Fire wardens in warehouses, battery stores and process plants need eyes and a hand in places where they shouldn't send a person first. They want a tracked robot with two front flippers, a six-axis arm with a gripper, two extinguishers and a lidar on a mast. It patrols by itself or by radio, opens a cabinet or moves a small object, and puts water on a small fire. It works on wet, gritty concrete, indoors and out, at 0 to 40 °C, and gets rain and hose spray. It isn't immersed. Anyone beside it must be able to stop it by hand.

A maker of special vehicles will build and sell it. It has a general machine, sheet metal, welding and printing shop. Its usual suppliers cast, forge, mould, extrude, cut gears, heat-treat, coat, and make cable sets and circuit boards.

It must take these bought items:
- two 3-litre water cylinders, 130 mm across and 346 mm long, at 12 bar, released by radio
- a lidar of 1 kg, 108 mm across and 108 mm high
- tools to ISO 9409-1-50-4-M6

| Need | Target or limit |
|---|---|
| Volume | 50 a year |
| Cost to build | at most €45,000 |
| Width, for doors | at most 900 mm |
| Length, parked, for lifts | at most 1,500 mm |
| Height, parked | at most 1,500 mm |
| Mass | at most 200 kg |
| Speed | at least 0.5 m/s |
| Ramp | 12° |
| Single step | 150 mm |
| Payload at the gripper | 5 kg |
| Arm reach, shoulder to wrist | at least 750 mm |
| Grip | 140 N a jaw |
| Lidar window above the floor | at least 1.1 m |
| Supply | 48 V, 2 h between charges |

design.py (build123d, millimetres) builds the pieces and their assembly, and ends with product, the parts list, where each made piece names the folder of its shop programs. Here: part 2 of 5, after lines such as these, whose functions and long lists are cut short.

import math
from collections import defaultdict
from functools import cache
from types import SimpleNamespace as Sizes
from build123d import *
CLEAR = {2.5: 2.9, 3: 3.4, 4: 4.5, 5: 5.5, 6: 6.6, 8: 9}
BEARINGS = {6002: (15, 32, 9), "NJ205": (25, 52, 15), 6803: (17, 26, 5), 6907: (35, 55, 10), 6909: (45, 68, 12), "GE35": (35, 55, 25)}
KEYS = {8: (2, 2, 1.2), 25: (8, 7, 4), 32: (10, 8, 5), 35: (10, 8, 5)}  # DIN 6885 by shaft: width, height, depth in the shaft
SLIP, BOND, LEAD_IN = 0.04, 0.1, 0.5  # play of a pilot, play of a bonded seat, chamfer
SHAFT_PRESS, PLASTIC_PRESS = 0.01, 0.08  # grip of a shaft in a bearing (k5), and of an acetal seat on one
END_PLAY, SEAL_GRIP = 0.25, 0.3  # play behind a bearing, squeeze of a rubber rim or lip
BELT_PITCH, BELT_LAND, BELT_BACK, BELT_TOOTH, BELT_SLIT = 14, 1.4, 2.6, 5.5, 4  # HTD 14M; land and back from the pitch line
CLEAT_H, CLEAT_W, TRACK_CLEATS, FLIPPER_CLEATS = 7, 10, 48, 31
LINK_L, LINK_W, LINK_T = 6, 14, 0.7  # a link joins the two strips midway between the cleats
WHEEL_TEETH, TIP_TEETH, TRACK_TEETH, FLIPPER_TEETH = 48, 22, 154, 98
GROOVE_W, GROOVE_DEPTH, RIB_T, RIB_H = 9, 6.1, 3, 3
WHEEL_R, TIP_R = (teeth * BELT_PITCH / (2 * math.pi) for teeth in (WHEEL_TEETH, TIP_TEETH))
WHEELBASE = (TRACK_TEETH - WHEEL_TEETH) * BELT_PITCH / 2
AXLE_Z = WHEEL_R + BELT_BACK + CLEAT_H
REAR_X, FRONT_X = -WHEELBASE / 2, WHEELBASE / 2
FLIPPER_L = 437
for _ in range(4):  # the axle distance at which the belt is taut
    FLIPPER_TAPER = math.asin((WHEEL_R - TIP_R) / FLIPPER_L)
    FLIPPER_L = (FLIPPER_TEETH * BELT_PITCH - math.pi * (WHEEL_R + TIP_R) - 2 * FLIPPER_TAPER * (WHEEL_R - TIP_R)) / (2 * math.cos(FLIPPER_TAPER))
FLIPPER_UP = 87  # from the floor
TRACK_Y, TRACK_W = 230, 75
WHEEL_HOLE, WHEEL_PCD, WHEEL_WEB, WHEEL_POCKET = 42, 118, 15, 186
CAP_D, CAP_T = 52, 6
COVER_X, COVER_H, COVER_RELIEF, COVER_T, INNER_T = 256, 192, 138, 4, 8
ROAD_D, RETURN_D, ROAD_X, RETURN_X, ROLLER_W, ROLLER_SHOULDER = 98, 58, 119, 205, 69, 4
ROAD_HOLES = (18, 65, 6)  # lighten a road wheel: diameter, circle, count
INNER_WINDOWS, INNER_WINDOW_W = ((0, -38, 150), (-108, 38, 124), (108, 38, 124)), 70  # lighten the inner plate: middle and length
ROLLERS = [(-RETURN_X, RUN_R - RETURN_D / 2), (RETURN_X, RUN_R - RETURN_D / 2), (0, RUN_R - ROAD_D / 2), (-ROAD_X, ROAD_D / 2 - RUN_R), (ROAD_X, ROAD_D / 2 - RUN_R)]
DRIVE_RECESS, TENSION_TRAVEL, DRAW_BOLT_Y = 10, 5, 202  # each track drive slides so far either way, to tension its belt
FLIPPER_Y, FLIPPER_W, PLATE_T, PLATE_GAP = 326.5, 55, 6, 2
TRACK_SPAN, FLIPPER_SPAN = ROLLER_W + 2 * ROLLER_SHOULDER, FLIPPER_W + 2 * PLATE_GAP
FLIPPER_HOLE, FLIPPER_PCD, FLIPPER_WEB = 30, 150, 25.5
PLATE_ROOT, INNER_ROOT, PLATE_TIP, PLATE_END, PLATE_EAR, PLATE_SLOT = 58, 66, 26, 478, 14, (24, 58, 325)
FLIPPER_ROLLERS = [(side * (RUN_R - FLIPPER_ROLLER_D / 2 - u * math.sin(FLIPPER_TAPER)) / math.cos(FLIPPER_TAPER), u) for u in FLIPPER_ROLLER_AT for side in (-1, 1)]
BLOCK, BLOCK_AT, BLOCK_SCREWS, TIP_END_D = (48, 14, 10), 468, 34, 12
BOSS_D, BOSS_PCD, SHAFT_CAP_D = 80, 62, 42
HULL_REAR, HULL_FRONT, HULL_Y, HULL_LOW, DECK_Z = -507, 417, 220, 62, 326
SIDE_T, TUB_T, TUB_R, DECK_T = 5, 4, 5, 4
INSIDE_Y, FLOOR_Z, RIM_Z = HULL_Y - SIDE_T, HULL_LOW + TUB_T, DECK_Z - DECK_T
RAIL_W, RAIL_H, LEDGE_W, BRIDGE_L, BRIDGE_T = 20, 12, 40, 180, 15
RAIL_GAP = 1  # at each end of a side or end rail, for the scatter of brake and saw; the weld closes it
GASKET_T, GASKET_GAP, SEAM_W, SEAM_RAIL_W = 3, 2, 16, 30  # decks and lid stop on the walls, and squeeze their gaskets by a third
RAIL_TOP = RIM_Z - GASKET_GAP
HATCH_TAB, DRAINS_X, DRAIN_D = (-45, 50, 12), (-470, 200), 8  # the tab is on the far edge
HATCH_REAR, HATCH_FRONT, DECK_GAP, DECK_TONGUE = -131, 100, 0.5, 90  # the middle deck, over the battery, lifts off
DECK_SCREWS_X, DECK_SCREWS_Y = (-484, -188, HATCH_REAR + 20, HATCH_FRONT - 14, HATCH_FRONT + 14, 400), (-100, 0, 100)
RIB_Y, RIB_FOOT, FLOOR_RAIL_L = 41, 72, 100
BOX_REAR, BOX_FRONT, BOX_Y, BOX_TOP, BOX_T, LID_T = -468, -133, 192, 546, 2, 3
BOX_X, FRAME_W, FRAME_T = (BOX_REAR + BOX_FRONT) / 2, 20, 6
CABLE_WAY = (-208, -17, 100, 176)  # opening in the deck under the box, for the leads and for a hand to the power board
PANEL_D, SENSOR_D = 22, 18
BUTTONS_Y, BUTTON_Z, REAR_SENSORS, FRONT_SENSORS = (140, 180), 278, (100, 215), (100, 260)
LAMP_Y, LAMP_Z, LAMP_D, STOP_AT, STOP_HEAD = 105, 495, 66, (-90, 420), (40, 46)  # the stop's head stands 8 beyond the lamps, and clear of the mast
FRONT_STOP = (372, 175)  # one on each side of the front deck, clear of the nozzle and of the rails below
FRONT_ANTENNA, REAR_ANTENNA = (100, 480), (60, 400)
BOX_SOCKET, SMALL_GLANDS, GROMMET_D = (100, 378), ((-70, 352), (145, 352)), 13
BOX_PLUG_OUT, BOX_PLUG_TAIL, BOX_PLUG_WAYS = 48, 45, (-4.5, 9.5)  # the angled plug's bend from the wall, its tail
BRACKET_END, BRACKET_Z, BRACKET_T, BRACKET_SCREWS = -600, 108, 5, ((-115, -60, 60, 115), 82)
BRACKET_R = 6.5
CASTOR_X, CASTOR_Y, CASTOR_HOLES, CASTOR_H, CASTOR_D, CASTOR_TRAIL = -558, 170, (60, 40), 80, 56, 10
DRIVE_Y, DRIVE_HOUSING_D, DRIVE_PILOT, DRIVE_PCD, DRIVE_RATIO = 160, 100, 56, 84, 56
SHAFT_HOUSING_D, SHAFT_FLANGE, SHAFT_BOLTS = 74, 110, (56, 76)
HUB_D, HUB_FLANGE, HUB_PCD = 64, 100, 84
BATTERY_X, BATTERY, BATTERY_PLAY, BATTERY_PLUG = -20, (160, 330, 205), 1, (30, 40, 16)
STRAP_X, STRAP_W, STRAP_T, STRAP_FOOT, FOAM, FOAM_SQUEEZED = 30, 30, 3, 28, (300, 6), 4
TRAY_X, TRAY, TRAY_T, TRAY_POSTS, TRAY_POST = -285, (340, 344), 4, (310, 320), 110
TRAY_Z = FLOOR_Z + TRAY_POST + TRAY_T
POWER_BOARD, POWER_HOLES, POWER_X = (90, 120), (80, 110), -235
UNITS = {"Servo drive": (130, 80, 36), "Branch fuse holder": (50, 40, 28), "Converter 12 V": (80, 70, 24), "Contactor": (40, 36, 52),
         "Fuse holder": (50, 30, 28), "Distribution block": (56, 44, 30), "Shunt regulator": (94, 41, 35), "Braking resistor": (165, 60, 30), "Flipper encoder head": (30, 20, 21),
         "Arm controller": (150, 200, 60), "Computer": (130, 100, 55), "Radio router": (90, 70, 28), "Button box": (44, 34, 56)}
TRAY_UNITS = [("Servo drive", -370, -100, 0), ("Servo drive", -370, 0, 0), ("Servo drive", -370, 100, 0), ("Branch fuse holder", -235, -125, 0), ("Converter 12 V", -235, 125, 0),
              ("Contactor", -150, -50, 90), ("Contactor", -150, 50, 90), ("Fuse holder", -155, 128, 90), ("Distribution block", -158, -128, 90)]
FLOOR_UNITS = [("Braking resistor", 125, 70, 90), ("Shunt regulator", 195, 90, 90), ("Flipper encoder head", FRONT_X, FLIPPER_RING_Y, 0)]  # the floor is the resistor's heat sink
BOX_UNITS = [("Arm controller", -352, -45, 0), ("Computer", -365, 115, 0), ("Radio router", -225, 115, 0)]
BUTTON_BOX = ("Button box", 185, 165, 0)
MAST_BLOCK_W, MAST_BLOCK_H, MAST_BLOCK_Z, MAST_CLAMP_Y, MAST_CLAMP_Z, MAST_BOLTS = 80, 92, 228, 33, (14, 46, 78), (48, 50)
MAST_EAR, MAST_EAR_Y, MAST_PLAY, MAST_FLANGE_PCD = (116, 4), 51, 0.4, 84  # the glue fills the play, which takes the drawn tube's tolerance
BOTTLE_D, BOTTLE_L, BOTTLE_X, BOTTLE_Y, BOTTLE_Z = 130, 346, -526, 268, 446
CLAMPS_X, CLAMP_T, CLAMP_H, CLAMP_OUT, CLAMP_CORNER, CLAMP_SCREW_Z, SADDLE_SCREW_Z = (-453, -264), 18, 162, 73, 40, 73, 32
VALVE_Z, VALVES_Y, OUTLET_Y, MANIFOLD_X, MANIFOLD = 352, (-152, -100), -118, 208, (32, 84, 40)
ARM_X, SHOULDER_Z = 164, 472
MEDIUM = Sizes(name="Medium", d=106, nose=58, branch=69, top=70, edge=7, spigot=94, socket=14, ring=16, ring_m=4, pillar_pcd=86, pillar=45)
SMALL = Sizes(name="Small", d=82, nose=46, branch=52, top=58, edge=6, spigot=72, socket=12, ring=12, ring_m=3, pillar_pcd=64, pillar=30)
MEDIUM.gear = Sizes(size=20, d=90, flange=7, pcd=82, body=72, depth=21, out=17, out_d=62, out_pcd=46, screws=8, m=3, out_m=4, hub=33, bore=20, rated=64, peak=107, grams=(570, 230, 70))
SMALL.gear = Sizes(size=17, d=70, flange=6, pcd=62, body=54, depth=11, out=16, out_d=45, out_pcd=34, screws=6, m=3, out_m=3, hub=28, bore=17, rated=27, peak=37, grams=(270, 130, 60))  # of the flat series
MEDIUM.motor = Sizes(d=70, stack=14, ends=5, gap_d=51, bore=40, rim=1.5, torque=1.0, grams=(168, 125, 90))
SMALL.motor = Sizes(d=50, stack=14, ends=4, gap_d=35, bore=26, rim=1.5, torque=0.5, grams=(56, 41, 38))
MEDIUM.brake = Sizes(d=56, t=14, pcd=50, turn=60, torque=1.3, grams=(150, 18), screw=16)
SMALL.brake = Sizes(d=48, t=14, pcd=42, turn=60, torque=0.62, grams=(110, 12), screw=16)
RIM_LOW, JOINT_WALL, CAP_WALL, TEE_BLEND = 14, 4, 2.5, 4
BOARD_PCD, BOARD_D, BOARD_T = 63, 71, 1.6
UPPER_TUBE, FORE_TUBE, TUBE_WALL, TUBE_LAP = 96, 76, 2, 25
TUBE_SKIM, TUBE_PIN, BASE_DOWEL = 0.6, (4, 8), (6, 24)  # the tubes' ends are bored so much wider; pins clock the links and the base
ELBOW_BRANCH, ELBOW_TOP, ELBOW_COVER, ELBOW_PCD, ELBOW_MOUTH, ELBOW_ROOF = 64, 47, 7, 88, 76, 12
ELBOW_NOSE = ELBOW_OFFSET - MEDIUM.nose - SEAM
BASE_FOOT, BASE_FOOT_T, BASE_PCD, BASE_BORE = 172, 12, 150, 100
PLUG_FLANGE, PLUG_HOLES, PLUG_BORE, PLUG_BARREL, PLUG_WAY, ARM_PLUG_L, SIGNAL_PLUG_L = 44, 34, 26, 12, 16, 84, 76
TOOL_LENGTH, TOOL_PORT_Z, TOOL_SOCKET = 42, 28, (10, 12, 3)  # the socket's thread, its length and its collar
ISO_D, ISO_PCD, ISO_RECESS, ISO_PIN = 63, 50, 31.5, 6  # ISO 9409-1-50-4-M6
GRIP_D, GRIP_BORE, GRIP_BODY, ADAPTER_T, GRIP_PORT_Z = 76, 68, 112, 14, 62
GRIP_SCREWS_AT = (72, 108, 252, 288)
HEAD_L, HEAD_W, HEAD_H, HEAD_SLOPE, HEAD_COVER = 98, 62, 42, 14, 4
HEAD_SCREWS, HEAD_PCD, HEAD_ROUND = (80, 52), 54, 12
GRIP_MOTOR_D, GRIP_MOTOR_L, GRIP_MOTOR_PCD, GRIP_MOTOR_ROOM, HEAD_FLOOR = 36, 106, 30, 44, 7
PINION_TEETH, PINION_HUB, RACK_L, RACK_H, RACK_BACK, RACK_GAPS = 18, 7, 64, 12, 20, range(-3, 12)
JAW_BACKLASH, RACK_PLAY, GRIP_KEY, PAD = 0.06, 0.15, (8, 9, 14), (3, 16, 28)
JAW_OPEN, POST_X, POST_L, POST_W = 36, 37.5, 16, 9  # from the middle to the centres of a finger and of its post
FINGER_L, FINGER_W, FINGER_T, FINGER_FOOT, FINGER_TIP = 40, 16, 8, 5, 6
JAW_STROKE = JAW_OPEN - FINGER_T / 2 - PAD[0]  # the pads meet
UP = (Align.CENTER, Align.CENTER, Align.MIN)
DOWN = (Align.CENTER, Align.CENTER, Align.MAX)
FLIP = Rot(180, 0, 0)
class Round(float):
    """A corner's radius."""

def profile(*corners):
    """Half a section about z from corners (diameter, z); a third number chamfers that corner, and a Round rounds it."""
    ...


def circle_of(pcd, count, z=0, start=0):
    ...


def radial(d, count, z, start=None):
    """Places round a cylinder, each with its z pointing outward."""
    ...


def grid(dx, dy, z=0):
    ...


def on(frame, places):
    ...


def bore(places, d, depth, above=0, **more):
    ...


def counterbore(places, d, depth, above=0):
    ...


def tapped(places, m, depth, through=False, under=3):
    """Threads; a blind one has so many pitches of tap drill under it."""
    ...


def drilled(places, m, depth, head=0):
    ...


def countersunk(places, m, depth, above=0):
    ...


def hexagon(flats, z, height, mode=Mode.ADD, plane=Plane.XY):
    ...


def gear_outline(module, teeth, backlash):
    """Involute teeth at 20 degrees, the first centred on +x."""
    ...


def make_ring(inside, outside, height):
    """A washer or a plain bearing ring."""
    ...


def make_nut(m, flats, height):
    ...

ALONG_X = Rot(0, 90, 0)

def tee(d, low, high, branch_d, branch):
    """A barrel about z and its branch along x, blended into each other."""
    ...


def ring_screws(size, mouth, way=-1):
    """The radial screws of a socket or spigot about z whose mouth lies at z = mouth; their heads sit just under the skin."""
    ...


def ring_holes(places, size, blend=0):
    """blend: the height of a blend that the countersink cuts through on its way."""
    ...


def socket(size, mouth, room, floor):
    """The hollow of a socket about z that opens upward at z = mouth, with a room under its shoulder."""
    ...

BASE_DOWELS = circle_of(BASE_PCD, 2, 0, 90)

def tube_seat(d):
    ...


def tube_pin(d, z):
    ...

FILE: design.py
def make_arm_tube(d, length):
    seat, inside, deep = tube_seat(d), d - 2 * TUBE_WALL, TUBE_LAP + 1
    with BuildPart() as tube:
        revolve(profile((seat, 0), (d, 0), (d, length), (seat, length), (seat, length - deep), (inside, length - deep - 1), (inside, deep + 1), (seat, deep)), Axis.Z)
        bore([tube_pin(d, z) for z in (TUBE_LAP / 2, length - TUBE_LAP / 2)], TUBE_PIN[0], 3, ream=True)
    return tube.part


def make_elbow():
    body = tee(MEDIUM.d, -ELBOW_NOSE, ELBOW_TOP, SMALL.d, ELBOW_BRANCH)
    with BuildPart() as elbow:
        add(body)
        revolve(FLIP * socket(MEDIUM, ELBOW_NOSE, MEDIUM.spigot - 4, ELBOW_ROOF - ELBOW_TOP), Axis.Z, mode=Mode.SUBTRACT)
        bore([Pos(0, 0, ELBOW_TOP)], ELBOW_MOUTH, ELBOW_ROOF)
        revolve(ALONG_X * socket(SMALL, ELBOW_BRANCH, SMALL.spigot - 12, 30), Axis.X, mode=Mode.SUBTRACT)
        ring_holes(on(FLIP, ring_screws(MEDIUM, ELBOW_NOSE)), MEDIUM)
        ring_holes(on(ALONG_X, ring_screws(SMALL, ELBOW_BRANCH)), SMALL, TEE_BLEND)
        tapped(circle_of(ELBOW_PCD, 4, ELBOW_TOP, 45), 4, 7)
    return elbow.part


def make_elbow_cover():
    with BuildPart() as cover:
        revolve(profile((0, 3), (ELBOW_MOUTH - 6, 3), (ELBOW_MOUTH - 6, -2), (ELBOW_MOUTH - 0.2, -2, LEAD_IN), (ELBOW_MOUTH - 0.2, 0), (MEDIUM.d, 0, LEAD_IN), (MEDIUM.d, ELBOW_COVER), (0, ELBOW_COVER)), Axis.Z)
        fillet(cover.edges().filter_by(GeomType.CIRCLE).sort_by(Axis.Z)[-1], 4)
        drilled(circle_of(ELBOW_PCD, 4, ELBOW_COVER, 45), 4, ELBOW_COVER, head=4)
    return cover.part


TOOL_PORT = Pos(-35, 0, TOOL_PORT_Z) * Rot(0, -90, 0)


def make_tool_flange():
    """Its socket's mouth is z = 0; the far face is to ISO 9409-1-50-4-M6."""
    face = TOOL_LENGTH
    with BuildPart() as flange:
        revolve(profile((SMALL.spigot, 0, LEAD_IN), (SMALL.d, 0), (SMALL.d, 14, Round(5)), (76, 18, Round(6)), (76, face - 6, 1), (ISO_D, face - 6), (ISO_D, face, LEAD_IN), (ISO_RECESS, face, LEAD_IN),
                        (ISO_RECESS, face - 5), (0, face - 5), (0, face - 9), (40, face - 9), (40, 20), (60, 18), (60, SMALL.socket), (SMALL.spigot, SMALL.socket)), Axis.Z)
        ring_holes(ring_screws(SMALL, 0, 1), SMALL)
        tapped(circle_of(ISO_PCD, 4, face, 45), 6, 10)
        bore([Pos(ISO_PCD / 2, 0, face)], ISO_PIN, 7, ream=True)
        counterbore([TOOL_PORT], 15, 0, above=4)
        tapped([TOOL_PORT], TOOL_SOCKET[0], 18, through=True)
    return flange.part


def make_tool_socket():
    m, length, collar = TOOL_SOCKET
    with BuildPart() as body:  # IEC 61076-2-104, M8 x 1
        revolve(profile((0, -length), (m, -length), (m, 0), (14, 0), (14, collar, LEAD_IN), (8, collar), (8, collar - 7), (0, collar - 7)), Axis.Z)
    return body.part


def make_cable_tag():
    with BuildPart() as tag:
        Cylinder(3, 14)
        Box(26, 0.8, 14, align=(Align.MIN, Align.CENTER, Align.CENTER))
        Hole(2.3)
    return tag.part


def make_lead_plug(length, d):
    """A round connector with an M8 nose and a way for its lead."""
    with BuildPart() as plug:
        revolve(profile((5, -6), (8, -6), (8, 0), (d, 0), (d, length * 0.6), (7.5, length), (5, length)), Axis.Z)
    return plug.part


# ================================================================ gripper
GRIP_PORT = Pos(0.6 - GRIP_D / 2, 0, GRIP_PORT_Z) * Rot(0, -90, 0)
RACK_Z, POST_Y, POST_TOP = HEAD_H - RACK_H, RACK_BACK - POST_W / 2, RACK_H + HEAD_COVER + 1


def grip_screws(d):
    return [Rot(0, 0, a) * Pos(d / 2, 0, 8) * ALONG_X for a in GRIP_SCREWS_AT]


def make_gripper_adapter():
    d = GRIP_BORE - SLIP
    with BuildPart() as adapter:  # mates ISO 9409-1-50-4-M6
        revolve(profile((20, -4), (ISO_RECESS - SLIP, -4, LEAD_IN), (ISO_RECESS - SLIP, 0), (GRIP_D, 0, LEAD_IN), (GRIP_D, 2), (d, 2), (d, ADAPTER_T, LEAD_IN),
                        (36, ADAPTER_T), (36, 3), (20, 3)), Axis.Z)
        drilled(circle_of(ISO_PCD, 4, ADAPTER_T, 45), 6, ADAPTER_T, head=6.5)
        bore([Pos(ISO_PCD / 2, 0, 0) * FLIP], ISO_PIN + SLIP, 6, ream=True)
        tapped(grip_screws(d), 4, 8)
    return adapter.part


def make_gripper_body():
    with BuildPart() as body:
        revolve(profile((GRIP_BORE, 2, LEAD_IN), (GRIP_D, 2), (GRIP_D, GRIP_BODY, 1), (GRIP_MOTOR_ROOM, GRIP_BODY), (GRIP_MOTOR_ROOM, GRIP_BODY - 5), (GRIP_BORE - 2, GRIP_BODY - 5),
                        (GRIP_BORE - 2, ADAPTER_T + 1), (GRIP_BORE, ADAPTER_T + 1)), Axis.Z)
        countersunk(grip_screws(GRIP_D - 0.6), 4, 5, above=0.4)
        drilled(circle_of(HEAD_PCD, 4, GRIP_BODY, 45), 4, 5)
        counterbore([GRIP_PORT], 13, 0, above=2)
        tapped([GRIP_PORT], 8, 6, through=True)
    return body.part


def make_gripper_head():
    with BuildPart() as head:
        with BuildSketch(Plane.XZ) as side:
            Polygon((HEAD_SLOPE - HEAD_L / 2, 0), (HEAD_L / 2 - HEAD_SLOPE, 0), (HEAD_L / 2, HEAD_SLOPE), (HEAD_L / 2, HEAD_H), (-HEAD_L / 2, HEAD_H), (-HEAD_L / 2, HEAD_SLOPE), align=None)
            fillet(side.vertices().group_by(Axis.Y)[1], HEAD_ROUND)
        extrude(amount=HEAD_W / 2, both=True)
        with Locations((0, 0, RACK_Z)):  # the racks' channel
            Box(HEAD_L, 2 * RACK_BACK + RACK_PLAY, RACK_H + 1, align=UP, mode=Mode.SUBTRACT)
        bore([FLIP], GRIP_MOTOR_ROOM, RACK_Z - HEAD_FLOOR)
        bore([Pos(0, 0, RACK_Z)], 22, HEAD_FLOOR)
        countersunk(circle_of(GRIP_MOTOR_PCD, 4, RACK_Z, 45), 3, HEAD_FLOOR)
        tapped([p * FLIP for p in circle_of(HEAD_PCD, 4, 0, 45)], 4, 9)
        tapped(grid(*HEAD_SCREWS, HEAD_H), 3, 7)
    return head.part


def make_gripper_cover():
    with BuildPart() as cover:
        with BuildSketch():
            RectangleRounded(HEAD_L, HEAD_W, 2)
            with Locations(*[(side * (POST_X - JAW_STROKE / 2), side * POST_Y) for side in (-1, 1)]):  # the slots' ends stop the jaws
                Rectangle(JAW_STROKE + POST_L, POST_W + 0.4, mode=Mode.SUBTRACT)
        extrude(amount=HEAD_COVER)
        countersunk(grid(*HEAD_SCREWS, HEAD_COVER), 3, HEAD_COVER)
    return cover.part


def make_gripper_pinion():
    with BuildPart() as pinion:
        extrude(gear_outline(1, PINION_TEETH, JAW_BACKLASH), amount=RACK_H - 1)
        Cylinder(7.5, PINION_HUB, align=DOWN)
        Hole(GRIP_KEY[0] / 2)
        hub_keyway(GRIP_KEY[0], -PINION_HUB, PINION_HUB + RACK_H)
        tapped(radial(15, 1, -PINION_HUB / 2, 0), 3, 5, through=True)
    return pinion.part


def finger_screws(z):
    return [Pos(POST_X + dx, POST_Y, z) for dx in (-4, 4)]


def make_jaw_rack():
    pitch_y, end = PINION_TEETH / 2, POST_X + POST_L / 2
    slope = math.tan(math.radians(20))
    with BuildPart() as rack:  # its teeth and the channel are packed with grease
        with Locations((end, RACK_BACK, 0)):
            Box(RACK_L, RACK_BACK - pitch_y + 1, RACK_H - RACK_PLAY, align=(Align.MAX, Align.MAX, Align.MIN))
            Box(POST_L, POST_W, POST_TOP, align=(Align.MAX, Align.MAX, Align.MIN))
        with BuildSketch():  # module 1
            with Locations(*[((k + 0.5) * math.pi, pitch_y) for k in RACK_GAPS]):
                half = math.pi / 4 + JAW_BACKLASH / 2
                Polygon((-half - slope, -1), (half + slope, -1), (half - 1.25 * slope, 1.25), (1.25 * slope - half, 1.25), align=None)
        extrude(amount=RACK_H, mode=Mode.SUBTRACT)
        tapped(finger_screws(POST_TOP), 3, 7)
    return rack.part


def make_finger():
    with BuildPart() as finger:
        with BuildSketch(Plane.XZ.offset(-FINGER_W / 2)):
            with Locations((JAW_OPEN, 0)):
                Polygon((-FINGER_T / 2, 0), (FINGER_T / 2, 0), (FINGER_T / 2, FINGER_L - FINGER_TIP), (0, FINGER_L), (-FINGER_T / 2, FINGER_L), align=None)
        extrude(amount=FINGER_W)
        with Locations((POST_X, -FINGER_W / 2, 0)):
            Box(POST_L, RACK_BACK + FINGER_W / 2, FINGER_FOOT, align=(Align.CENTER, Align.MIN, Align.MIN))
        drilled(finger_screws(FINGER_FOOT), 3, FINGER_FOOT)
    return finger.part


def make_finger_pad():
    with BuildPart() as pad:
        with Locations((JAW_OPEN - FINGER_T / 2, 0, FINGER_L)):
            Box(*PAD, align=(Align.MAX, Align.CENTER, Align.MAX))
    return pad.part


def make_gripper_motor():
    with BuildPart() as motor:
        revolve(profile((0, -GRIP_MOTOR_L), (GRIP_MOTOR_D, -GRIP_MOTOR_L, 1), (GRIP_MOTOR_D, -37), (GRIP_MOTOR_D - 1, -36.5), (GRIP_MOTOR_D, -36), (GRIP_MOTOR_D, 0), (8.1, 0), (8.1, -20), (0, -20)), Axis.Z)
        bore(circle_of(GRIP_MOTOR_PCD, 4, 0, 45), 3, 7)
    return motor.part


def make_gripper_motor_shaft():
    with BuildPart() as shaft:
        revolve(profile((0, -19.9), (8 - SLIP, -19.9), (8 - SLIP, 17, LEAD_IN), (0, 17)), Axis.Z)
        shaft_keyway(*GRIP_KEY)
    return shaft.part


# ================================================================ hull, decks and box
NEAR, FAR = Rot(90, 0, 0), Rot(0, 0, 180) * Rot(90, 0, 0)  # z points out of that side, y up
AFT, AHEAD = Rot(0, -90, 0), Rot(0, 90, 0)
SIDES = {-1: "right", 1: "left"}


def side_at(side, x, z, y):
    return Pos(x, side * y, z) * (NEAR if side < 0 else FAR)


def folded(path, thickness, radius):
    """A bent sheet's section: the path is its middle line."""
    with BuildLine(mode=Mode.PRIVATE) as middle:
        FilletPolyline(path, radius=radius + thickness / 2)
    with BuildSketch(mode=Mode.PRIVATE) as sketch:
        with BuildLine():
            one, other = (middle.wire().offset_2d(thickness / 2, side=side, closed=False) for side in (Side.LEFT, Side.RIGHT))
            add([one, other])
            for end in (one @ 0, one @ 1):
                Line(end, min((other @ 0, other @ 1), key=lambda p: (p - end).length))
        make_face()
    return sketch.sketch


def feet(name, x, y, turn, z):
    reach = UNITS[name][0] / 2 + 6
    return on(Pos(x, y, z) * Rot(0, 0, turn), [Pos(-reach, 0, 0), Pos(reach, 0, 0)])


RAIL_Y, RAIL_REAR, RAIL_FRONT = INSIDE_Y - RAIL_W / 2, HULL_REAR + TUB_T + RAIL_W / 2, HULL_FRONT - TUB_T - RAIL_W / 2
DECK_SCREWS = [Pos(x, s * RAIL_Y, DECK_Z) for x in DECK_SCREWS_X for s in SIDES] + [Pos(x, y, DECK_Z) for x in (RAIL_REAR, RAIL_FRONT) for y in DECK_SCREWS_Y]
BRIDGE_SCREWS = [Pos(ARM_X + dx, s * (INSIDE_Y - LEDGE_W + 9), RIM_Z) for dx in (-80, 0, 80) for s in SIDES]
SEAM_SCREWS = [Pos(HATCH_REAR, s * (INSIDE_Y - LEDGE_W + 9), RAIL_TOP) for s in SIDES]
BASE_SCREWS = on(Pos(ARM_X, 0, DECK_Z), circle_of(BASE_PCD, 4, 0, 45))
MANIFOLD_AT = Pos(MANIFOLD_X, sum(VALVES_Y) / 2, DECK_Z)
MANIFOLD_SCREWS = [Pos(-10, 0, MANIFOLD[2]), Pos(10, -22, MANIFOLD[2])]
BRACKET_BOLTS = [Pos(HULL_REAR, y, BRACKET_SCREWS[1]) * AFT for y in BRACKET_SCREWS[0]]
MAST_PORT = Pos(HULL_REAR, 0, MAST_BLOCK_Z + MAST_BLOCK_H / 2) * AFT  # the lidar's lead comes in through the mast's block
MAST_SCREWS = on(MAST_PORT, grid(MAST_BOLTS[1], MAST_BOLTS[0]))
MAST_EAR_SCREWS = [Pos(HULL_REAR, s * MAST_EAR_Y, MAST_BLOCK_Z + z) * AFT for s in SIDES for z in MAST_CLAMP_Z]
REAR_FITTINGS = [Pos(HULL_REAR, s * y, BUTTON_Z) * AFT for s in SIDES for y in BUTTONS_Y]
SENSORS = [Pos(x, s * y, z) * way for x, (y, z), way in ((HULL_REAR, REAR_SENSORS, AFT), (HULL_FRONT, FRONT_SENSORS, AHEAD)) for s in SIDES]
STRAP_REACH, STRAP_H = BATTERY[1] / 2 + STRAP_FOOT - 10, BATTERY[2] + FOAM_SQUEEZED - RAIL_H
STRAP_SCREWS = on(Pos(BATTERY_X, 0, FLOOR_Z + RAIL_H), grid(2 * STRAP_X, 2 * STRAP_REACH))
DRAW_BOLTS = {s: Pos(HULL_REAR, s * DRAW_BOLT_Y, AXLE_Z) * AFT for s in SIDES}
TRAY_FEET = on(Pos(TRAY_X, 0, FLOOR_Z), grid(*TRAY_POSTS))
FRAME_L, FRAME_Y = BOX_FRONT - BOX_REAR - 2 * BOX_T, BOX_Y - BOX_T
LID_SCREWS = [Pos(i * (FRAME_L / 2 - 8), j * (FRAME_Y - 8), 0) for i in (-1, 0, 1) for j in (-1, 0, 1) if i or j]
FRAME_SCREWS = grid(FRAME_L / 2, 2 * FRAME_Y - FRAME_W - 4)
LAMPS = [Pos(BOX_REAR, s * LAMP_Y, LAMP_Z) * AFT for s in SIDES]
STOP_BUTTON = Pos(BOX_REAR, *STOP_AT) * AFT
FRONT_STOPS = [Pos(FRONT_STOP[0], s * FRONT_STOP[1], DECK_Z) for s in SIDES]
ANTENNAS = [Pos(BOX_FRONT, *FRONT_ANTENNA) * AHEAD, Pos(BOX_REAR, *REAR_ANTENNA) * AFT]
BOX_SOCKET_AT, *BOX_GLANDS = [Pos(BOX_FRONT, *at) * AHEAD for at in (BOX_SOCKET, *SMALL_GLANDS)]
SADDLE_SCREWS = [side_at(s, x, BOTTLE_Z + dz, BOX_Y) for s in SIDES for x in CLAMPS_X for dz in (-SADDLE_SCREW_Z, SADDLE_SCREW_Z)]
CASTORS = [Pos(CASTOR_X, y, BRACKET_Z - BRACKET_T) for y in (-CASTOR_Y, 0, CASTOR_Y)]
TUB_PATH = [(HULL_REAR + TUB_T / 2, RIM_Z), (HULL_REAR + TUB_T / 2, HULL_LOW + TUB_T / 2), (HULL_FRONT - TUB_T / 2, HULL_LOW + TUB_T / 2), (HULL_FRONT - TUB_T / 2, RIM_Z)]
BOX_PATH = [(BOX_REAR + BOX_T, BOX_T / 2 - BOX_Y), (BOX_FRONT - BOX_T / 2, BOX_T / 2 - BOX_Y), (BOX_FRONT - BOX_T / 2, BOX_Y - BOX_T / 2), (BOX_REAR + BOX_T, BOX_Y - BOX_T / 2)]
BRACKET_PATH = [(BRACKET_END, BRACKET_Z - BRACKET_T / 2), (HULL_REAR - BRACKET_T / 2, BRACKET_Z - BRACKET_T / 2), (HULL_REAR - BRACKET_T / 2, HULL_LOW)]
STRAP_LEG = BATTERY[1] / 2 + BATTERY_PLAY + STRAP_T / 2
STRAP_HALF = [(BATTERY[1] / 2 + STRAP_FOOT, STRAP_T / 2), (STRAP_LEG, STRAP_T / 2), (STRAP_LEG, STRAP_H + STRAP_T / 2)]
STRAP_PATH = [(-x, z) for x, z in STRAP_HALF] + STRAP_HALF[::-1]
BOX_H = BOX_TOP - LID_T - DECK_Z


def make_hull_side():
    """Drawn flat: x along the hull, y up."""
    with BuildPart() as side:
        with BuildSketch() as outline:
            with Locations((HULL_REAR, HULL_LOW)):
                Rectangle(HULL_FRONT - HULL_REAR, RIM_Z - HULL_LOW, align=(Align.MIN, Align.MIN))
            fillet(outline.vertices().group_by(Axis.Y)[0], 2)
            with Locations((REAR_X, AXLE_Z)):  # the drive housing slides here
                SlotCenterToCenter(2 * TENSION_TRAVEL, DRIVE_PILOT + 0.3, mode=Mode.SUBTRACT)
                with PolarLocations(DRIVE_PCD / 2, 4, 45, rotate=False):
                    SlotCenterToCenter(2 * TENSION_TRAVEL, CLEAR[8], mode=Mode.SUBTRACT)
        extrude(amount=SIDE_T)
        front = Pos(FRONT_X, AXLE_Z, SIDE_T)
        bore([front], SHAFT_HOUSING_D + 0.3, SIDE_T)
        drilled([Pos(x, AXLE_Z + z, SIDE_T) for x, z in ROLLERS[:3]] + on(front, grid(*SHAFT_BOLTS)), 8, SIDE_T)
    return side.part


def make_hull_tub():
    with BuildPart() as tub:
        extrude(Plane.XZ * folded(TUB_PATH, TUB_T, TUB_R), amount=INSIDE_Y, both=True)
        drilled([*BRACKET_BOLTS, *MAST_SCREWS, *DRAW_BOLTS.values()], 6, TUB_T)
        tapped(MAST_EAR_SCREWS, 4, TUB_T, through=True)
        bore([Pos(x, 0, FLOOR_Z) for x in DRAINS_X], DRAIN_D, TUB_T)
        bore(REAR_FITTINGS, PANEL_D + 0.3, TUB_T)
        bore(SENSORS, SENSOR_D + 0.3, TUB_T)
        bore([MAST_PORT], GROMMET_D, TUB_T)
        drilled(TRAY_FEET, 6, TUB_T)
        tapped([p for unit in FLOOR_UNITS for p in feet(*unit, FLOOR_Z)], 4, TUB_T, through=True)
    return tub.part


def make_side_rail():
    with BuildPart() as rail:
        with Locations(((HULL_REAR + HULL_FRONT) / 2, 0, 0)):
            Box(HULL_FRONT - HULL_REAR - 2 * (TUB_T + RAIL_GAP), RAIL_W, RAIL_H, align=DOWN)
        tapped([Pos(x, 0, 0) for x in DECK_SCREWS_X], 4, RAIL_H, through=True)
    return rail.part


def make_end_rail():
    with BuildPart() as rail:
        Box(RAIL_W, 2 * (INSIDE_Y - RAIL_W - RAIL_GAP), RAIL_H, align=DOWN)
        tapped([Pos(0, y, 0) for y in DECK_SCREWS_Y], 4, RAIL_H, through=True)
    return rail.part


def make_wall_rib():
    with BuildPart() as rib:  # carries the mast's moment from the rear wall to the floor and the rail
        Box(RAIL_W, RAIL_H, RAIL_TOP - RAIL_H - RIB_FOOT, align=UP)
    return rib.part


def make_floor_rail():
    with BuildPart() as rail:  # two take the straps' screws, and two stop the battery fore and aft
        Box(FLOOR_RAIL_L, RAIL_W, RAIL_H, align=DOWN)
        tapped([Pos(s * STRAP_X, 0, 0) for s in SIDES], 5, RAIL_H, through=True)
    return rail.part


def make_bridge_ledge():
    with BuildPart() as ledge:
        Box(BRIDGE_L, LEDGE_W, BRIDGE_T, align=DOWN)
        tapped([Pos(p.position.X - ARM_X, 9 - LEDGE_W / 2, 0) for p in BRIDGE_SCREWS[::2]], 6, BRIDGE_T, through=True)
    return ledge.part

def make_rail_ledge():
    with BuildPart() as ledge:
        Box(SEAM_RAIL_W, LEDGE_W, RAIL_H, align=DOWN)
        tapped([Pos(0, 9 - LEDGE_W / 2, 0)], 5, RAIL_H, through=True)
    return ledge.part


def make_seam_rail():
    with BuildPart() as rail:  # carries the gasket under the hatch's rear seam, and comes out for the tray
        with Locations((HATCH_REAR, 0, RAIL_TOP)):
            Box(SEAM_RAIL_W, 2 * (INSIDE_Y - RAIL_W) - 1, RAIL_H, align=DOWN)
        countersunk(SEAM_SCREWS, 5, RAIL_H)
    return rail.part


def front_seam(width):
    """A band along the seam between hatch and front deck."""
    with BuildSketch(mode=Mode.PRIVATE) as deck:
        with Locations((HATCH_FRONT, 0)):
            Rectangle(2 * BRIDGE_L, 4 * HULL_Y, align=(Align.MIN, Align.CENTER))
        with Locations((ARM_X, 0)):
            Circle(DECK_TONGUE)
    band = offset(deck.sketch, width / 2, mode=Mode.PRIVATE) - offset(deck.sketch, -width / 2, mode=Mode.PRIVATE)
    return band & Rectangle(2 * ARM_X, 2 * RAIL_Y, mode=Mode.PRIVATE)


def make_deck_gasket():
    """As thick as it is sold. It runs round the hull and under both seams of the deck."""
    length, middle, seam = HULL_FRONT - HULL_REAR - 2 * TUB_T, (HULL_REAR + HULL_FRONT) / 2, front_seam(SEAM_W - 2)
    with BuildPart() as gasket:
        with BuildSketch():
            with Locations((middle, 0)):
                Rectangle(length - 1, 2 * INSIDE_Y - 1)
                Rectangle(length - 2 * RAIL_W, 2 * (INSIDE_Y - RAIL_W), mode=Mode.SUBTRACT)
            with Locations((HATCH_REAR, 0)):
                Rectangle(SEAM_RAIL_W, 2 * RAIL_Y)
            add(seam)
        extrude(amount=GASKET_T)
        drilled(level(DECK_SCREWS, GASKET_T), 4, GASKET_T)
    return gasket.part


def level(places, z):
    return [Pos(p.position.X, p.position.Y, z) for p in places]


def make_arm_bridge():
    groove = Pos(0, 0, RAIL_TOP) * front_seam(SEAM_W)
    with BuildPart() as bridge:  # carries the arm's moment into both walls
        with BuildSketch(Plane.XY.offset(RIM_Z - BRIDGE_T)):
            with Locations((ARM_X, 0)):
                Circle(DECK_TONGUE + SEAM_W / 2 + 4)
                Rectangle(BRIDGE_L, BRIDGE_L, align=(Align.MIN, Align.CENTER), mode=Mode.SUBTRACT)
                RectangleRounded(BRIDGE_L, 2 * (INSIDE_Y - RAIL_W) - 1, 4)
                Circle(BASE_BORE / 2, mode=Mode.SUBTRACT)
        extrude(amount=BRIDGE_T)
        extrude(groove, amount=GASKET_GAP, dir=(0, 0, 1), mode=Mode.SUBTRACT)
        countersunk(BRIDGE_SCREWS, 6, BRIDGE_T)
        bore(on(Pos(ARM_X, 0, RIM_Z), BASE_DOWELS), BASE_DOWEL[0], BRIDGE_T, ream=True)
        tapped(level(BASE_SCREWS, RIM_Z), 8, BRIDGE_T, through=True)
        tapped(level(on(MANIFOLD_AT, MANIFOLD_SCREWS) + feet(*BUTTON_BOX, 0), RIM_Z), 4, BRIDGE_T, through=True)
    return bridge.part


def deck_plate(start, end):
    with BuildSketch(Plane.XY.offset(RIM_Z), mode=Mode.PRIVATE) as plate:
        with Locations(((start + end) / 2, 0)):
            RectangleRounded(end - start, 2 * HULL_Y, 1.5)
    return plate.sketch


def deck_screws(start, end):
    return [p for p in DECK_SCREWS if start < p.position.X < end]


def under_arm(margin):
    """The front deck reaches back under the arm's foot and socket."""
    with BuildSketch(Plane.XY.offset(RIM_Z), mode=Mode.PRIVATE) as disc:
        with Locations((ARM_X, 0)):
            Circle(DECK_TONGUE + margin)
    return disc.sketch


def make_rear_deck():
    with BuildPart() as deck:
        extrude(deck_plate(HULL_REAR, HATCH_REAR - DECK_GAP), amount=DECK_T)
        with BuildSketch(Plane.XY.offset(RIM_Z)):
            with Locations(CABLE_WAY[:2]):
                RectangleRounded(*CABLE_WAY[2:], 12)
        extrude(amount=DECK_T, mode=Mode.SUBTRACT)
        countersunk(deck_screws(HULL_REAR, HATCH_REAR), 4, DECK_T)
        tapped(on(Pos(BOX_X, 0, DECK_Z), FRAME_SCREWS) + [p for unit in BOX_UNITS for p in feet(*unit, DECK_Z)], 4, DECK_T, through=True)
    return deck.part


def make_battery_hatch():
    x, width, out = HATCH_TAB
    with BuildPart() as hatch:
        extrude(deck_plate(HATCH_REAR, HATCH_FRONT) - under_arm(DECK_GAP), amount=DECK_T)
        with BuildSketch(Plane.XY.offset(RIM_Z)):  # it is lifted by this tab
            with Locations((x, HULL_Y)):
                RectangleRounded(width, 2 * out, 6)
        extrude(amount=DECK_T)
        countersunk(deck_screws(HATCH_REAR, HATCH_FRONT), 4, DECK_T)
    return hatch.part


def make_front_deck():
    with BuildPart() as deck:
        extrude(deck_plate(HATCH_FRONT + DECK_GAP, HULL_FRONT) + under_arm(0), amount=DECK_T)
        countersunk(deck_screws(HATCH_FRONT, HULL_FRONT), 4, DECK_T)
        bore(FRONT_STOPS, PANEL_D + 0.3, DECK_T)
        drilled(BASE_SCREWS, 8, DECK_T)
        drilled(on(Pos(ARM_X, 0, DECK_Z), BASE_DOWELS), BASE_DOWEL[0], DECK_T)
        drilled(level(on(MANIFOLD_AT, MANIFOLD_SCREWS) + feet(*BUTTON_BOX, 0), DECK_Z), 4, DECK_T)
    return deck.part


def make_box_shell():
    with BuildPart() as shell:
        extrude(Plane.XY.offset(DECK_Z) * folded(BOX_PATH, BOX_T, BOX_T), amount=BOX_H, dir=(0, 0, 1))
        drilled(SADDLE_SCREWS, 6, BOX_T)
        bore([BOX_SOCKET_AT], 32.3, BOX_T)
        bore(BOX_GLANDS + ANTENNAS[:1], 16.3, BOX_T)
    return shell.part


def make_box_back():
    with BuildPart() as back:
        with Locations((BOX_REAR + BOX_T / 2, 0, DECK_Z)):
            Box(BOX_T, 2 * BOX_Y, BOX_H, align=UP)
        bore(LAMPS + [STOP_BUTTON], PANEL_D + 0.3, BOX_T)
        bore(ANTENNAS[1:], 16.3, BOX_T)
    return back.part


def make_box_frame():
    with BuildPart() as frame:  # one at the top, one at the foot
        with BuildSketch():
            RectangleRounded(FRAME_L, 2 * FRAME_Y, BOX_T + 0.5)
            RectangleRounded(FRAME_L - 2 * FRAME_W, 2 * (FRAME_Y - FRAME_W), 10, mode=Mode.SUBTRACT)
        extrude(amount=-FRAME_T)
        tapped(LID_SCREWS, 3, FRAME_T, through=True)
        drilled(FRAME_SCREWS, 4, FRAME_T)
    return frame.part


def make_box_gasket():
    with BuildPart() as gasket:  # as thick as it is sold; one under the lid, one under the foot
        with BuildSketch():
            RectangleRounded(FRAME_L - 1, 2 * FRAME_Y - 1, BOX_T + 0.5)
            RectangleRounded(FRAME_L - 2 * FRAME_W, 2 * (FRAME_Y - FRAME_W), 10, mode=Mode.SUBTRACT)
        extrude(amount=GASKET_T)
        drilled(level(LID_SCREWS, GASKET_T), 3, GASKET_T)
        drilled(level(FRAME_SCREWS, GASKET_T), 4, GASKET_T)
    return gasket.part


def make_box_lid():
    with BuildPart() as lid:
        with BuildSketch():
            RectangleRounded(BOX_FRONT - BOX_REAR, 2 * BOX_Y, 2)
        extrude(amount=-LID_T)
        countersunk(LID_SCREWS, 3, LID_T)
    return lid.part


def make_castor_bracket():
    with BuildPart() as bracket:
        extrude(Plane.XZ * folded(BRACKET_PATH, BRACKET_T, BRACKET_R), amount=HULL_Y, both=True)
        drilled([p * Pos(0, 0, BRACKET_T) for p in BRACKET_BOLTS] + [c * p for c in CASTORS for p in grid(*CASTOR_HOLES, BRACKET_T)], 6, BRACKET_T)
    return bracket.part


def make_battery_strap():
    with BuildPart() as strap:
        extrude(Plane.XZ * folded(STRAP_PATH, STRAP_T, STRAP_T), amount=STRAP_W / 2, both=True)
        drilled([Pos(s * STRAP_REACH, 0, STRAP_T) for s in SIDES], 5, STRAP_T)
    return strap.part


def make_foam_strip():
    with BuildPart() as strip:  # as thick as it is sold; the strap squeezes it by a third
        Box(FOAM[0], STRAP_W, FOAM[1], align=DOWN)
    return strip.part


def make_tray_post():
    with BuildPart() as post:
        hexagon(10, 0, TRAY_POST)
        bore([Pos(0, 0, TRAY_POST), FLIP], 6, 16)
    return post.part


def make_tray():
    with BuildPart() as tray:
        with BuildSketch(Plane.XY.offset(TRAY_Z)):
            with Locations((TRAY_X, 0)):
                RectangleRounded(*TRAY, 8)
        extrude(amount=-TRAY_T)
        drilled(level(TRAY_FEET, TRAY_Z), 6, TRAY_T)
        tapped([p for unit in TRAY_UNITS for p in feet(*unit, TRAY_Z)], 4, TRAY_T, through=True)
        tapped(on(Pos(POWER_X, 0, TRAY_Z), grid(*POWER_HOLES)), 3, TRAY_T, through=True)
    return tray.part


def make_power_board():
    with BuildPart() as board:
        with BuildSketch():
            RectangleRounded(*POWER_BOARD, 3)
        extrude(amount=BOARD_T)
        bore(grid(*POWER_HOLES, BOARD_T), 3.2, BOARD_T)
    return board.part


def make_unit(name):
    """A cased unit on a footed base, with cooling grooves and a row of sockets."""
    length, width, height = UNITS[name]
    with BuildPart() as unit:
        Box(length, width, height, align=UP)
        fillet(unit.edges().filter_by(Axis.Z), 3)
        Box(length + 24, width - 8, 3, align=UP)
        if width >= 70:
            with Locations((0, 0, height)):
                with GridLocations(1, 12, 1, width // 12 - 1):
                    Box(length - 16, 6, 5, align=DOWN, mode=Mode.SUBTRACT)
            with Locations((length / 2, 0, height / 2 + 2)):
                with GridLocations(1, 20, 1, 3):
                    Box(8, 14, 9, mode=Mode.SUBTRACT)
        drilled(feet(name, 0, 0, 0, 3), 4, 3)
    return unit.part


def make_battery():
    with BuildPart() as pack:
        Box(*BATTERY, align=UP)
        fillet(pack.edges(), 5)
        with Locations(((BATTERY_PLUG[0] - BATTERY[0]) / 2, 0, BATTERY[2] - 5)):
            Box(*BATTERY_PLUG[:2], BATTERY_PLUG[2] + 5, align=UP)
        with Locations((0, 0, BATTERY[2])):  # its handle
            Box(18, 130, 34, align=UP)
            Box(18, 106, 26, align=UP, mode=Mode.SUBTRACT)
    return pack.part


def make_panel_nut(m):
    return make_nut(m, m + 5, 4)


def make_push_button():
    with BuildPart() as button:
        revolve(profile((0, -34), (PANEL_D - 2, -34), (PANEL_D - 2, -16), (PANEL_D, -16), (PANEL_D, 0), (27, 0), (27, 11, 1.5), (19, 11), (19, 9), (17, 9), (17, 13, 1), (0, 13)), Axis.Z)
    return button.part


def make_charging_socket():
    with BuildPart() as body:
        revolve(profile((0, -28), (PANEL_D - 4, -28), (PANEL_D - 4, -14), (PANEL_D, -14), (PANEL_D, 0), (28, 0), (28, 2), (24, 2), (24, 12), (0, 12)), Axis.Z)
        bore(circle_of(9, 3, 12), 3, 10)  # the live contacts lie deep in these holes
    return body.part


def make_isolator():
    with BuildPart() as switch:
        revolve(profile((0, -40), (PANEL_D - 1, -40), (PANEL_D - 1, -14), (PANEL_D, -14), (PANEL_D, 0), (32, 0), (32, 8, 2), (0, 8)), Axis.Z)
        Box(30, 8, 22, align=UP)
    return switch.part


def make_sensor():
    with BuildPart() as sensor:
        revolve(profile((0, -42), (SENSOR_D, -42), (SENSOR_D, 0), (24, 0), (24, 4, 1), (15, 4), (15, 3), (0, 3)), Axis.Z)
    return sensor.part


def make_gland(m, cable):
    tall = min(1.1 * m, 30)
    with BuildPart() as gland:
        revolve(profile((0, -10), (m, -10), (m, 0), (m + 3, 0), (m + 3, tall, m / 5), (0, tall)), Axis.Z)
        hexagon(m + 4, 0, m / 4)
        Hole(cable / 2 + 0.1)
    return gland.part


def make_box_socket():
    """Without its plug it ends 21 short of the battery's way up."""
    with BuildPart() as body:
        revolve(profile((0, -14), (32, -14), (32, 0), (42, 0), (42, 3, LEAD_IN), (30, 3), (30, PLUG_BARREL), (PLUG_BORE, PLUG_BARREL), (PLUG_BORE, 2), (0, 2)), Axis.Z)
    return body.part


def make_box_plug():
    """Angled; its tail points to -y, and takes both of the arm's cables."""
    with BuildPart() as plug:
        revolve(profile((0, 2), (PLUG_BORE, 2), (PLUG_BORE, PLUG_BARREL), (39, PLUG_BARREL, 1), (39, 28, 1), (35, 28), (35, BOX_PLUG_OUT + 19, Round(8)), (0, BOX_PLUG_OUT + 19)), Axis.Z)
        with Locations(Pos(0, 0, BOX_PLUG_OUT) * NEAR):
            Cylinder(16, BOX_PLUG_TAIL, align=UP)
    return plug.part


def make_stop_button():
    with BuildPart() as button:
        revolve(profile((0, -45), (PANEL_D - 1, -45), (PANEL_D - 1, -14), (PANEL_D, -14), (PANEL_D, 0), (29, 0), (29, 13, 1), (0, 13)), Axis.Z)
    return button.part


def make_stop_head():
    d, top = STOP_HEAD
    with BuildPart() as head:
        revolve(profile((0, 13), (22, 13), (22, top - 16), (d, top - 16, 1), (d, top - 6), (d - 12, top - 1), (0, top)), Axis.Z)
    return head.part


def make_antenna():
    with BuildPart() as antenna:
        revolve(profile((0, -14), (16, -14), (16, 0), (48, 0), (48, 14), (36, 22), (0, 22)), Axis.Z)
    return antenna.part


def make_lamp_base():
    with BuildPart() as base:
        revolve(profile((0, -18), (PANEL_D, -18), (PANEL_D, 0), (LAMP_D, 0), (LAMP_D, 14), (0, 14)), Axis.Z)
    return base.part


def make_lamp_lens():
    with BuildPart() as lens:
        with Locations((0, 0, 14)):
            Cylinder(LAMP_D / 2 - 1, 24, align=UP)
        fillet(lens.edges().sort_by(Axis.Z)[-1], 7)
    return lens.part


CASTOR_AXLE = Pos(CASTOR_TRAIL, 0, CASTOR_D / 2 - CASTOR_H) * NEAR


def make_castor_plate():
    with BuildPart() as plate:
        with BuildSketch():
            RectangleRounded(CASTOR_HOLES[0] + 14, CASTOR_HOLES[1] + 14, 6)
        extrude(amount=-2.5)
        revolve(profile((0, -2.5), (36, -2.5), (36, -8), (10, -8), (10, -14.1), (16, -14.1), (16, -16), (0, -16)), Axis.Z)
        drilled(grid(*CASTOR_HOLES), 6, 2.5)
    return plate.part


def make_castor_fork():
    axle = CASTOR_AXLE.position
    with BuildPart() as fork:
        with BuildSketch(Plane.XZ):
            Polygon((-17, -11), (axle.X - 9, axle.Z), (axle.X + 9, axle.Z), (20, -30), (17, -11), align=None)
            with Locations((axle.X, axle.Z)):
                Circle(9)
        extrude(amount=14, both=True)
        with Locations((0, 0, -14)):
            Box(80, 23, 80, align=DOWN, mode=Mode.SUBTRACT)
        with Locations((0, 0, -8.05)):
            Cylinder(20, 5.95, align=DOWN)
        bore([Pos()], 10.1, 14)
        with Locations(CASTOR_AXLE):
            Cylinder(4, 28)
        hexagon(10, -18, 4, plane=Plane(CASTOR_AXLE))
        hexagon(10, 14, 4, plane=Plane(CASTOR_AXLE))
    return fork.part


def make_castor_wheel():
    with BuildPart() as wheel:
        revolve(profile((8.1, -11.4), (16, -11.4), (16, -8), (40, -8), (40, -10), (CASTOR_D, -10, 3), (CASTOR_D, 10, 3), (40, 10), (40, 8), (16, 8), (16, 11.4), (8.1, 11.4)), Axis.Z)
    return wheel.part


# ================================================================ belts and wheels
def make_belt(width, far_r, centres, teeth, cleats, phase=0):
    """Two toothed strips and the cleats that join them; the main wheel's axis is z, the other lies along +x."""
    taper = math.asin((WHEEL_R - far_r) / centres)
    run, far_wrap, length = centres * math.cos(taper), far_r * (math.pi - 2 * taper), teeth * BELT_PITCH

    def point(s, h):
        """s along the pitch line, clockwise from the main wheel's -x, and h outside it."""
        s = (s - WHEEL_R * (math.pi / 2 + taper)) % length
        if s < run:
            x, r, angle, along = 0, WHEEL_R, math.pi / 2 - taper, s
        elif s < run + far_wrap:
            x, r, angle, along = centres, far_r, math.pi / 2 - taper - (s - run) / far_r, 0
        elif s < 2 * run + far_wrap:
            x, r, angle, along = centres, far_r, taper - math.pi / 2, s - run - far_wrap
        else:
            x, r, angle, along = 0, WHEEL_R, taper - math.pi / 2 - (s - 2 * run - far_wrap) / WHEEL_R, 0
        return x + (r + h) * math.cos(angle) + along * math.sin(angle), (r + h) * math.sin(angle) - along * math.cos(angle)

    tooth = [(-4.2, -BELT_LAND), (-2, -BELT_LAND - BELT_TOOTH), (2, -BELT_LAND - BELT_TOOTH), (4.2, -BELT_LAND)]
    cleat = [(CLEAT_W / 2, BELT_BACK - 0.5), (CLEAT_W / 2 - 1, BELT_BACK + CLEAT_H), (1 - CLEAT_W / 2, BELT_BACK + CLEAT_H), (-CLEAT_W / 2, BELT_BACK - 0.5)]
    link = [(LINK_L / 2, BELT_BACK - LINK_T), (LINK_L / 2, BELT_BACK + LINK_T), (-LINK_L / 2, BELT_BACK + LINK_T), (-LINK_L / 2, BELT_BACK - LINK_T)]
    first = WHEEL_R * (math.pi / 2 + taper)
    a, b, c, d = (point(first + s, BELT_BACK) for s in (0, run, run + far_wrap, 2 * run + far_wrap))
    with BuildPart() as belt:
        with BuildSketch(Plane.XY.offset(BELT_SLIT / 2), Plane.XY.offset(-width / 2)):
            with BuildLine():
                Line(a, b)
                ThreePointArc(b, point(length / 2, BELT_BACK), c)
                Line(c, d)
                ThreePointArc(d, point(0, BELT_BACK), a)
            make_face()
            Polygon(*[point(phase + k * BELT_PITCH + s, h) for k in range(teeth) for s, h in tooth][::-1], align=None, mode=Mode.SUBTRACT)
        extrude(amount=(width - BELT_SLIT) / 2, dir=(0, 0, 1))
        for section, across, shift in ((cleat, width, 0), (link, LINK_W, 0.5)):
            with BuildSketch(Plane.XY.offset(-across / 2)):
                add([Face(Wire.make_polygon([point(first + 14 + (k + shift) * length / cleats + s, h) for s, h in section])) for k in range(cleats)])
            extrude(amount=across, dir=(0, 0, 1))
    return belt.part


FLIPPER_PHASE = WHEEL_R * math.radians(FLIPPER_UP % (360 / WHEEL_TEETH))


def make_track_belt():
    return make_belt(TRACK_W, WHEEL_R, WHEELBASE, TRACK_TEETH, TRACK_CLEATS)


def make_flipper_belt():
    return make_belt(FLIPPER_W, TIP_R, FLIPPER_L, FLIPPER_TEETH, FLIPPER_CLEATS, FLIPPER_PHASE)


def rim(pitch_r, width):
    """The corners of a wheel's rim with its guide rib, from its back at z = 0."""
    d, low, high = 2 * (pitch_r - BELT_LAND), (width - RIB_T) / 2, (width + RIB_T) / 2
    return (d, 0), (d, low), (d + 2 * RIB_H, low), (d + 2 * RIB_H, high), (d, high), (d, width)


def cut_grooves(pitch_r, teeth, width):
    with BuildSketch(mode=Mode.PRIVATE) as grooves:
        with PolarLocations(pitch_r - BELT_LAND - GROOVE_DEPTH + 7, teeth):
            SlotOverall(14, GROOVE_W)
    for z in (0, (width + RIB_T) / 2):
        extrude(Pos(0, 0, z) * grooves.sketch, amount=(width - RIB_T) / 2, dir=(0, 0, 1), mode=Mode.SUBTRACT)


def hub_keyway(d, z, length, turn=0):
    """Along +y, or turned from there."""
    width, height, depth = KEYS[d]
    with Locations(Pos(0, 0, z) * Rot(0, 0, turn)):
        Box(width, d / 2 + height - depth + 0.3, length, align=(Align.CENTER, Align.MIN, Align.MIN), mode=Mode.SUBTRACT)


def key_place(d, z):
    return Rot(0, 0, 90) * Pos(d / 2 - KEYS[d][2], 0, z)


def shaft_keyway(d, z, length, turn=0):
    with BuildSketch(Plane(Rot(0, 0, turn) * key_place(d, z) * ALONG_X), mode=Mode.PRIVATE) as slot:
        SlotOverall(length, KEYS[d][0])
    extrude(slot.sketch, amount=KEYS[d][1], mode=Mode.SUBTRACT)


DRIVE_HUB, DRIVE_WEB_AT = 56, 46  # the wheel is hollowed round its hub from the inner side


def drive_wheel_hollow():
    with BuildPart() as hollow:
        revolve(profile((DRIVE_HUB, DRIVE_RECESS), (WHEEL_POCKET, DRIVE_RECESS), (WHEEL_POCKET, DRIVE_WEB_AT), (DRIVE_HUB, DRIVE_WEB_AT)), Axis.Z)
    return hollow.part


def make_drive_wheel():
    hollow = drive_wheel_hollow()
    with BuildPart() as wheel:
        revolve(profile((25, DRIVE_RECESS, LEAD_IN), (WHEEL_POCKET, DRIVE_RECESS), (WHEEL_POCKET, 0), *rim(WHEEL_R, TRACK_W),
                        (CAP_D + 0.5, TRACK_W), (CAP_D + 0.5, TRACK_W - CAP_T), (25, TRACK_W - CAP_T)), Axis.Z)
        add(hollow, mode=Mode.SUBTRACT)
        bore(circle_of(WHEEL_PCD, 6, TRACK_W, 30), WHEEL_HOLE, TRACK_W - DRIVE_WEB_AT)  # a key reaches the housing's screws through these
        cut_grooves(WHEEL_R, WHEEL_TEETH, TRACK_W)
        hub_keyway(25, 0, TRACK_W)
    return wheel.part


def make_front_wheel():
    pocket = TRACK_W - WHEEL_WEB
    with BuildPart() as wheel:
        revolve(profile((HUB_D, pocket), (WHEEL_POCKET, pocket), (WHEEL_POCKET, 0), *rim(WHEEL_R, TRACK_W), (HUB_D, TRACK_W, LEAD_IN)), Axis.Z)
        bore(circle_of(WHEEL_PCD, 6, TRACK_W, 30), WHEEL_HOLE, WHEEL_WEB)
        drilled(circle_of(HUB_PCD, 6, TRACK_W), 6, WHEEL_WEB)
        cut_grooves(WHEEL_R, WHEEL_TEETH, TRACK_W)
    return wheel.part


def make_flipper_wheel():
    with BuildPart() as wheel:
        revolve(profile((HUB_D + 0.1, 0, LEAD_IN), *rim(WHEEL_R, FLIPPER_W), (HUB_FLANGE, FLIPPER_W), (HUB_FLANGE, FLIPPER_WEB), (HUB_D + 0.1, FLIPPER_WEB)), Axis.Z)
        bore(circle_of(FLIPPER_PCD, 8, FLIPPER_W, 30), FLIPPER_HOLE, FLIPPER_W)
        drilled(circle_of(HUB_PCD, 6, FLIPPER_WEB, 30), 6, FLIPPER_WEB)
        cut_grooves(WHEEL_R, WHEEL_TEETH, FLIPPER_W)
    return wheel.part


def bearing_seats(width, sunk=0):
    """The corners of a roller's bore, from z = width back to z = 0. The axle's shoulder and spacer keep a 6002 in each end."""
    d, deep = BEARINGS[6002][1] - PLASTIC_PRESS, BEARINGS[6002][2] + sunk
    return (d, width, LEAD_IN), (d, width - deep), (d - 4, width - deep), (d - 4, deep), (d, deep), (d, 0, LEAD_IN)


def make_tip_wheel():
    with BuildPart() as wheel:
        revolve(profile(*rim(TIP_R, FLIPPER_W), *bearing_seats(FLIPPER_W, ROLLER_SHOULDER - PLATE_GAP)), Axis.Z)
        cut_grooves(TIP_R, TIP_TEETH, FLIPPER_W)
    return wheel.part


def make_roller(d, width):
    with BuildPart() as roller:
        revolve(profile((d, 0, 1), (d, width, 1), *bearing_seats(width)), Axis.Z)
    return roller.part


def make_road_wheel():
    (d, pcd, count), roller = ROAD_HOLES, make_roller(ROAD_D, ROLLER_W)
    with BuildPart() as wheel:
        add(roller)
        bore(circle_of(pcd, count, ROLLER_W), d, ROLLER_W)
    return wheel.part


def make_axle(length, m):
    with BuildPart() as axle:
        revolve(profile((0, 0), (20, 0, LEAD_IN), (20, ROLLER_SHOULDER), (15, ROLLER_SHOULDER), (15, length, LEAD_IN), (0, length)), Axis.Z)
        tapped([FLIP, Pos(0, 0, length)], m, 2 * m + 2)
    return axle.part


def make_roller_spacer():
    return make_ring(15.1, 20, ROLLER_SHOULDER - END_PLAY)  # the plate is clamped to the axle, never to the bearings


def jack_threads(y):
    return [Pos(0, y, z) * Rot(-90, 0, 0) for z in (-PLATE_T - BLOCK[2] / 2, FLIPPER_SPAN + PLATE_T + BLOCK[2] / 2)]


def make_tip_axle():
    out, d = PLATE_T + BLOCK[2], TIP_END_D
    with BuildPart() as axle:
        revolve(profile((0, -out), (d, -out, LEAD_IN), (d, 0), (20, 0), (20, ROLLER_SHOULDER), (15, ROLLER_SHOULDER), (15, FLIPPER_SPAN, LEAD_IN), (d, FLIPPER_SPAN),
                        (d, FLIPPER_SPAN + out, LEAD_IN), (0, FLIPPER_SPAN + out)), Axis.Z)
        tapped(jack_threads(d / 2), 4, d, through=True)
    return axle.part


def block_screws(z):
    return [Pos(s * BLOCK_SCREWS / 2, 0, z) for s in SIDES]


def make_tension_block():
    with BuildPart() as block:
        Box(*BLOCK, align=UP)
        drilled(block_screws(BLOCK[2]), 4, BLOCK[2], head=4)
        drilled([Pos(0, BLOCK[1] / 2, BLOCK[2] / 2) * Rot(-90, 0, 0)], 4, BLOCK[1])
    return block.part


def make_wheel_cap():
    with BuildPart() as cap:
        revolve(profile((CLEAR[8], 0), (CAP_D, 0), (CAP_D, CAP_T, LEAD_IN), (CLEAR[8], CAP_T)), Axis.Z)
    return cap.part


def make_shaft_cap():
    with BuildPart() as cap:
        revolve(profile((0, 0), (SHAFT_CAP_D, 0, LEAD_IN), (SHAFT_CAP_D, PLATE_T, LEAD_IN), (0, PLATE_T)), Axis.Z)
        countersunk([Pos(0, 0, PLATE_T)], 8, PLATE_T)
    return cap.part


def track_plate():
    with BuildSketch(mode=Mode.PRIVATE) as plate:
        Rectangle(2 * COVER_X + 80, COVER_H)
        with Locations((REAR_X, 0), (FRONT_X, 0)):
            Circle(COVER_RELIEF, mode=Mode.SUBTRACT)
        fillet(plate.vertices(), 8)
        with Locations(*ROLLERS):
            Circle(CLEAR[8] / 2, mode=Mode.SUBTRACT)
    return plate.sketch


def make_track_cover():
    with BuildPart() as cover:
        extrude(track_plate(), amount=COVER_T)
    return cover.part


def make_track_inner_plate():
    with BuildPart() as plate:
        extrude(track_plate(), amount=INNER_T)
        with BuildSketch():
            for x, y, length in INNER_WINDOWS:
                with Locations((x, y)):
                    SlotOverall(length, INNER_WINDOW_W)
        extrude(amount=INNER_T, mode=Mode.SUBTRACT)
        countersunk([Pos(x, y, 0) * FLIP for x, y in ROLLERS[3:]], 8, INNER_T)
    return plate.part


def flipper_plate(root):
    """The flipper's length lies along +y."""
    width, start, end = PLATE_SLOT
    with BuildSketch(mode=Mode.PRIVATE) as plate:
        Polygon((-PLATE_ROOT + 1, 0), (PLATE_ROOT - 1, 0), (PLATE_TIP, PLATE_END), (-PLATE_TIP, PLATE_END), align=None)
        Circle(root)
        with Locations(*FLIPPER_ROLLERS):
            Circle(PLATE_EAR)
        fillet(plate.vertices().filter_by(lambda v: 100 < v.Y < PLATE_END - 1), 8)
        fillet(plate.vertices().group_by(Axis.Y)[-1], 3)
        start += root - PLATE_ROOT
        with Locations((0, (start + end) / 2)):
            SlotOverall(end - start, width, rotation=90, mode=Mode.SUBTRACT)
        with Locations((0, FLIPPER_L - 3)):
            SlotCenterToCenter(20, TIP_END_D + 0.3, rotation=90, mode=Mode.SUBTRACT)
        with Locations(*FLIPPER_ROLLERS):
            Circle(CLEAR[6] / 2, mode=Mode.SUBTRACT)
    return plate.sketch


def make_flipper_outer_plate():
    with BuildPart() as plate:
        extrude(flipper_plate(PLATE_ROOT), amount=PLATE_T)
        drilled(circle_of(BOSS_PCD, 6, PLATE_T, 30), 8, PLATE_T)
        bore([Pos(0, 0, PLATE_T)], SHAFT_CAP_D + 0.5, PLATE_T)
        tapped(on(Pos(0, BLOCK_AT), block_screws(PLATE_T)), 4, PLATE_T, through=True)
    return plate.part


def make_flipper_inner_plate():
    with BuildPart() as plate:
        extrude(flipper_plate(INNER_ROOT), amount=PLATE_T)
        bore([Pos(0, 0, PLATE_T)], HUB_FLANGE + 8.3, PLATE_T)
        tapped(on(Pos(0, BLOCK_AT), block_screws(PLATE_T)), 4, PLATE_T, through=True)
    return plate.part
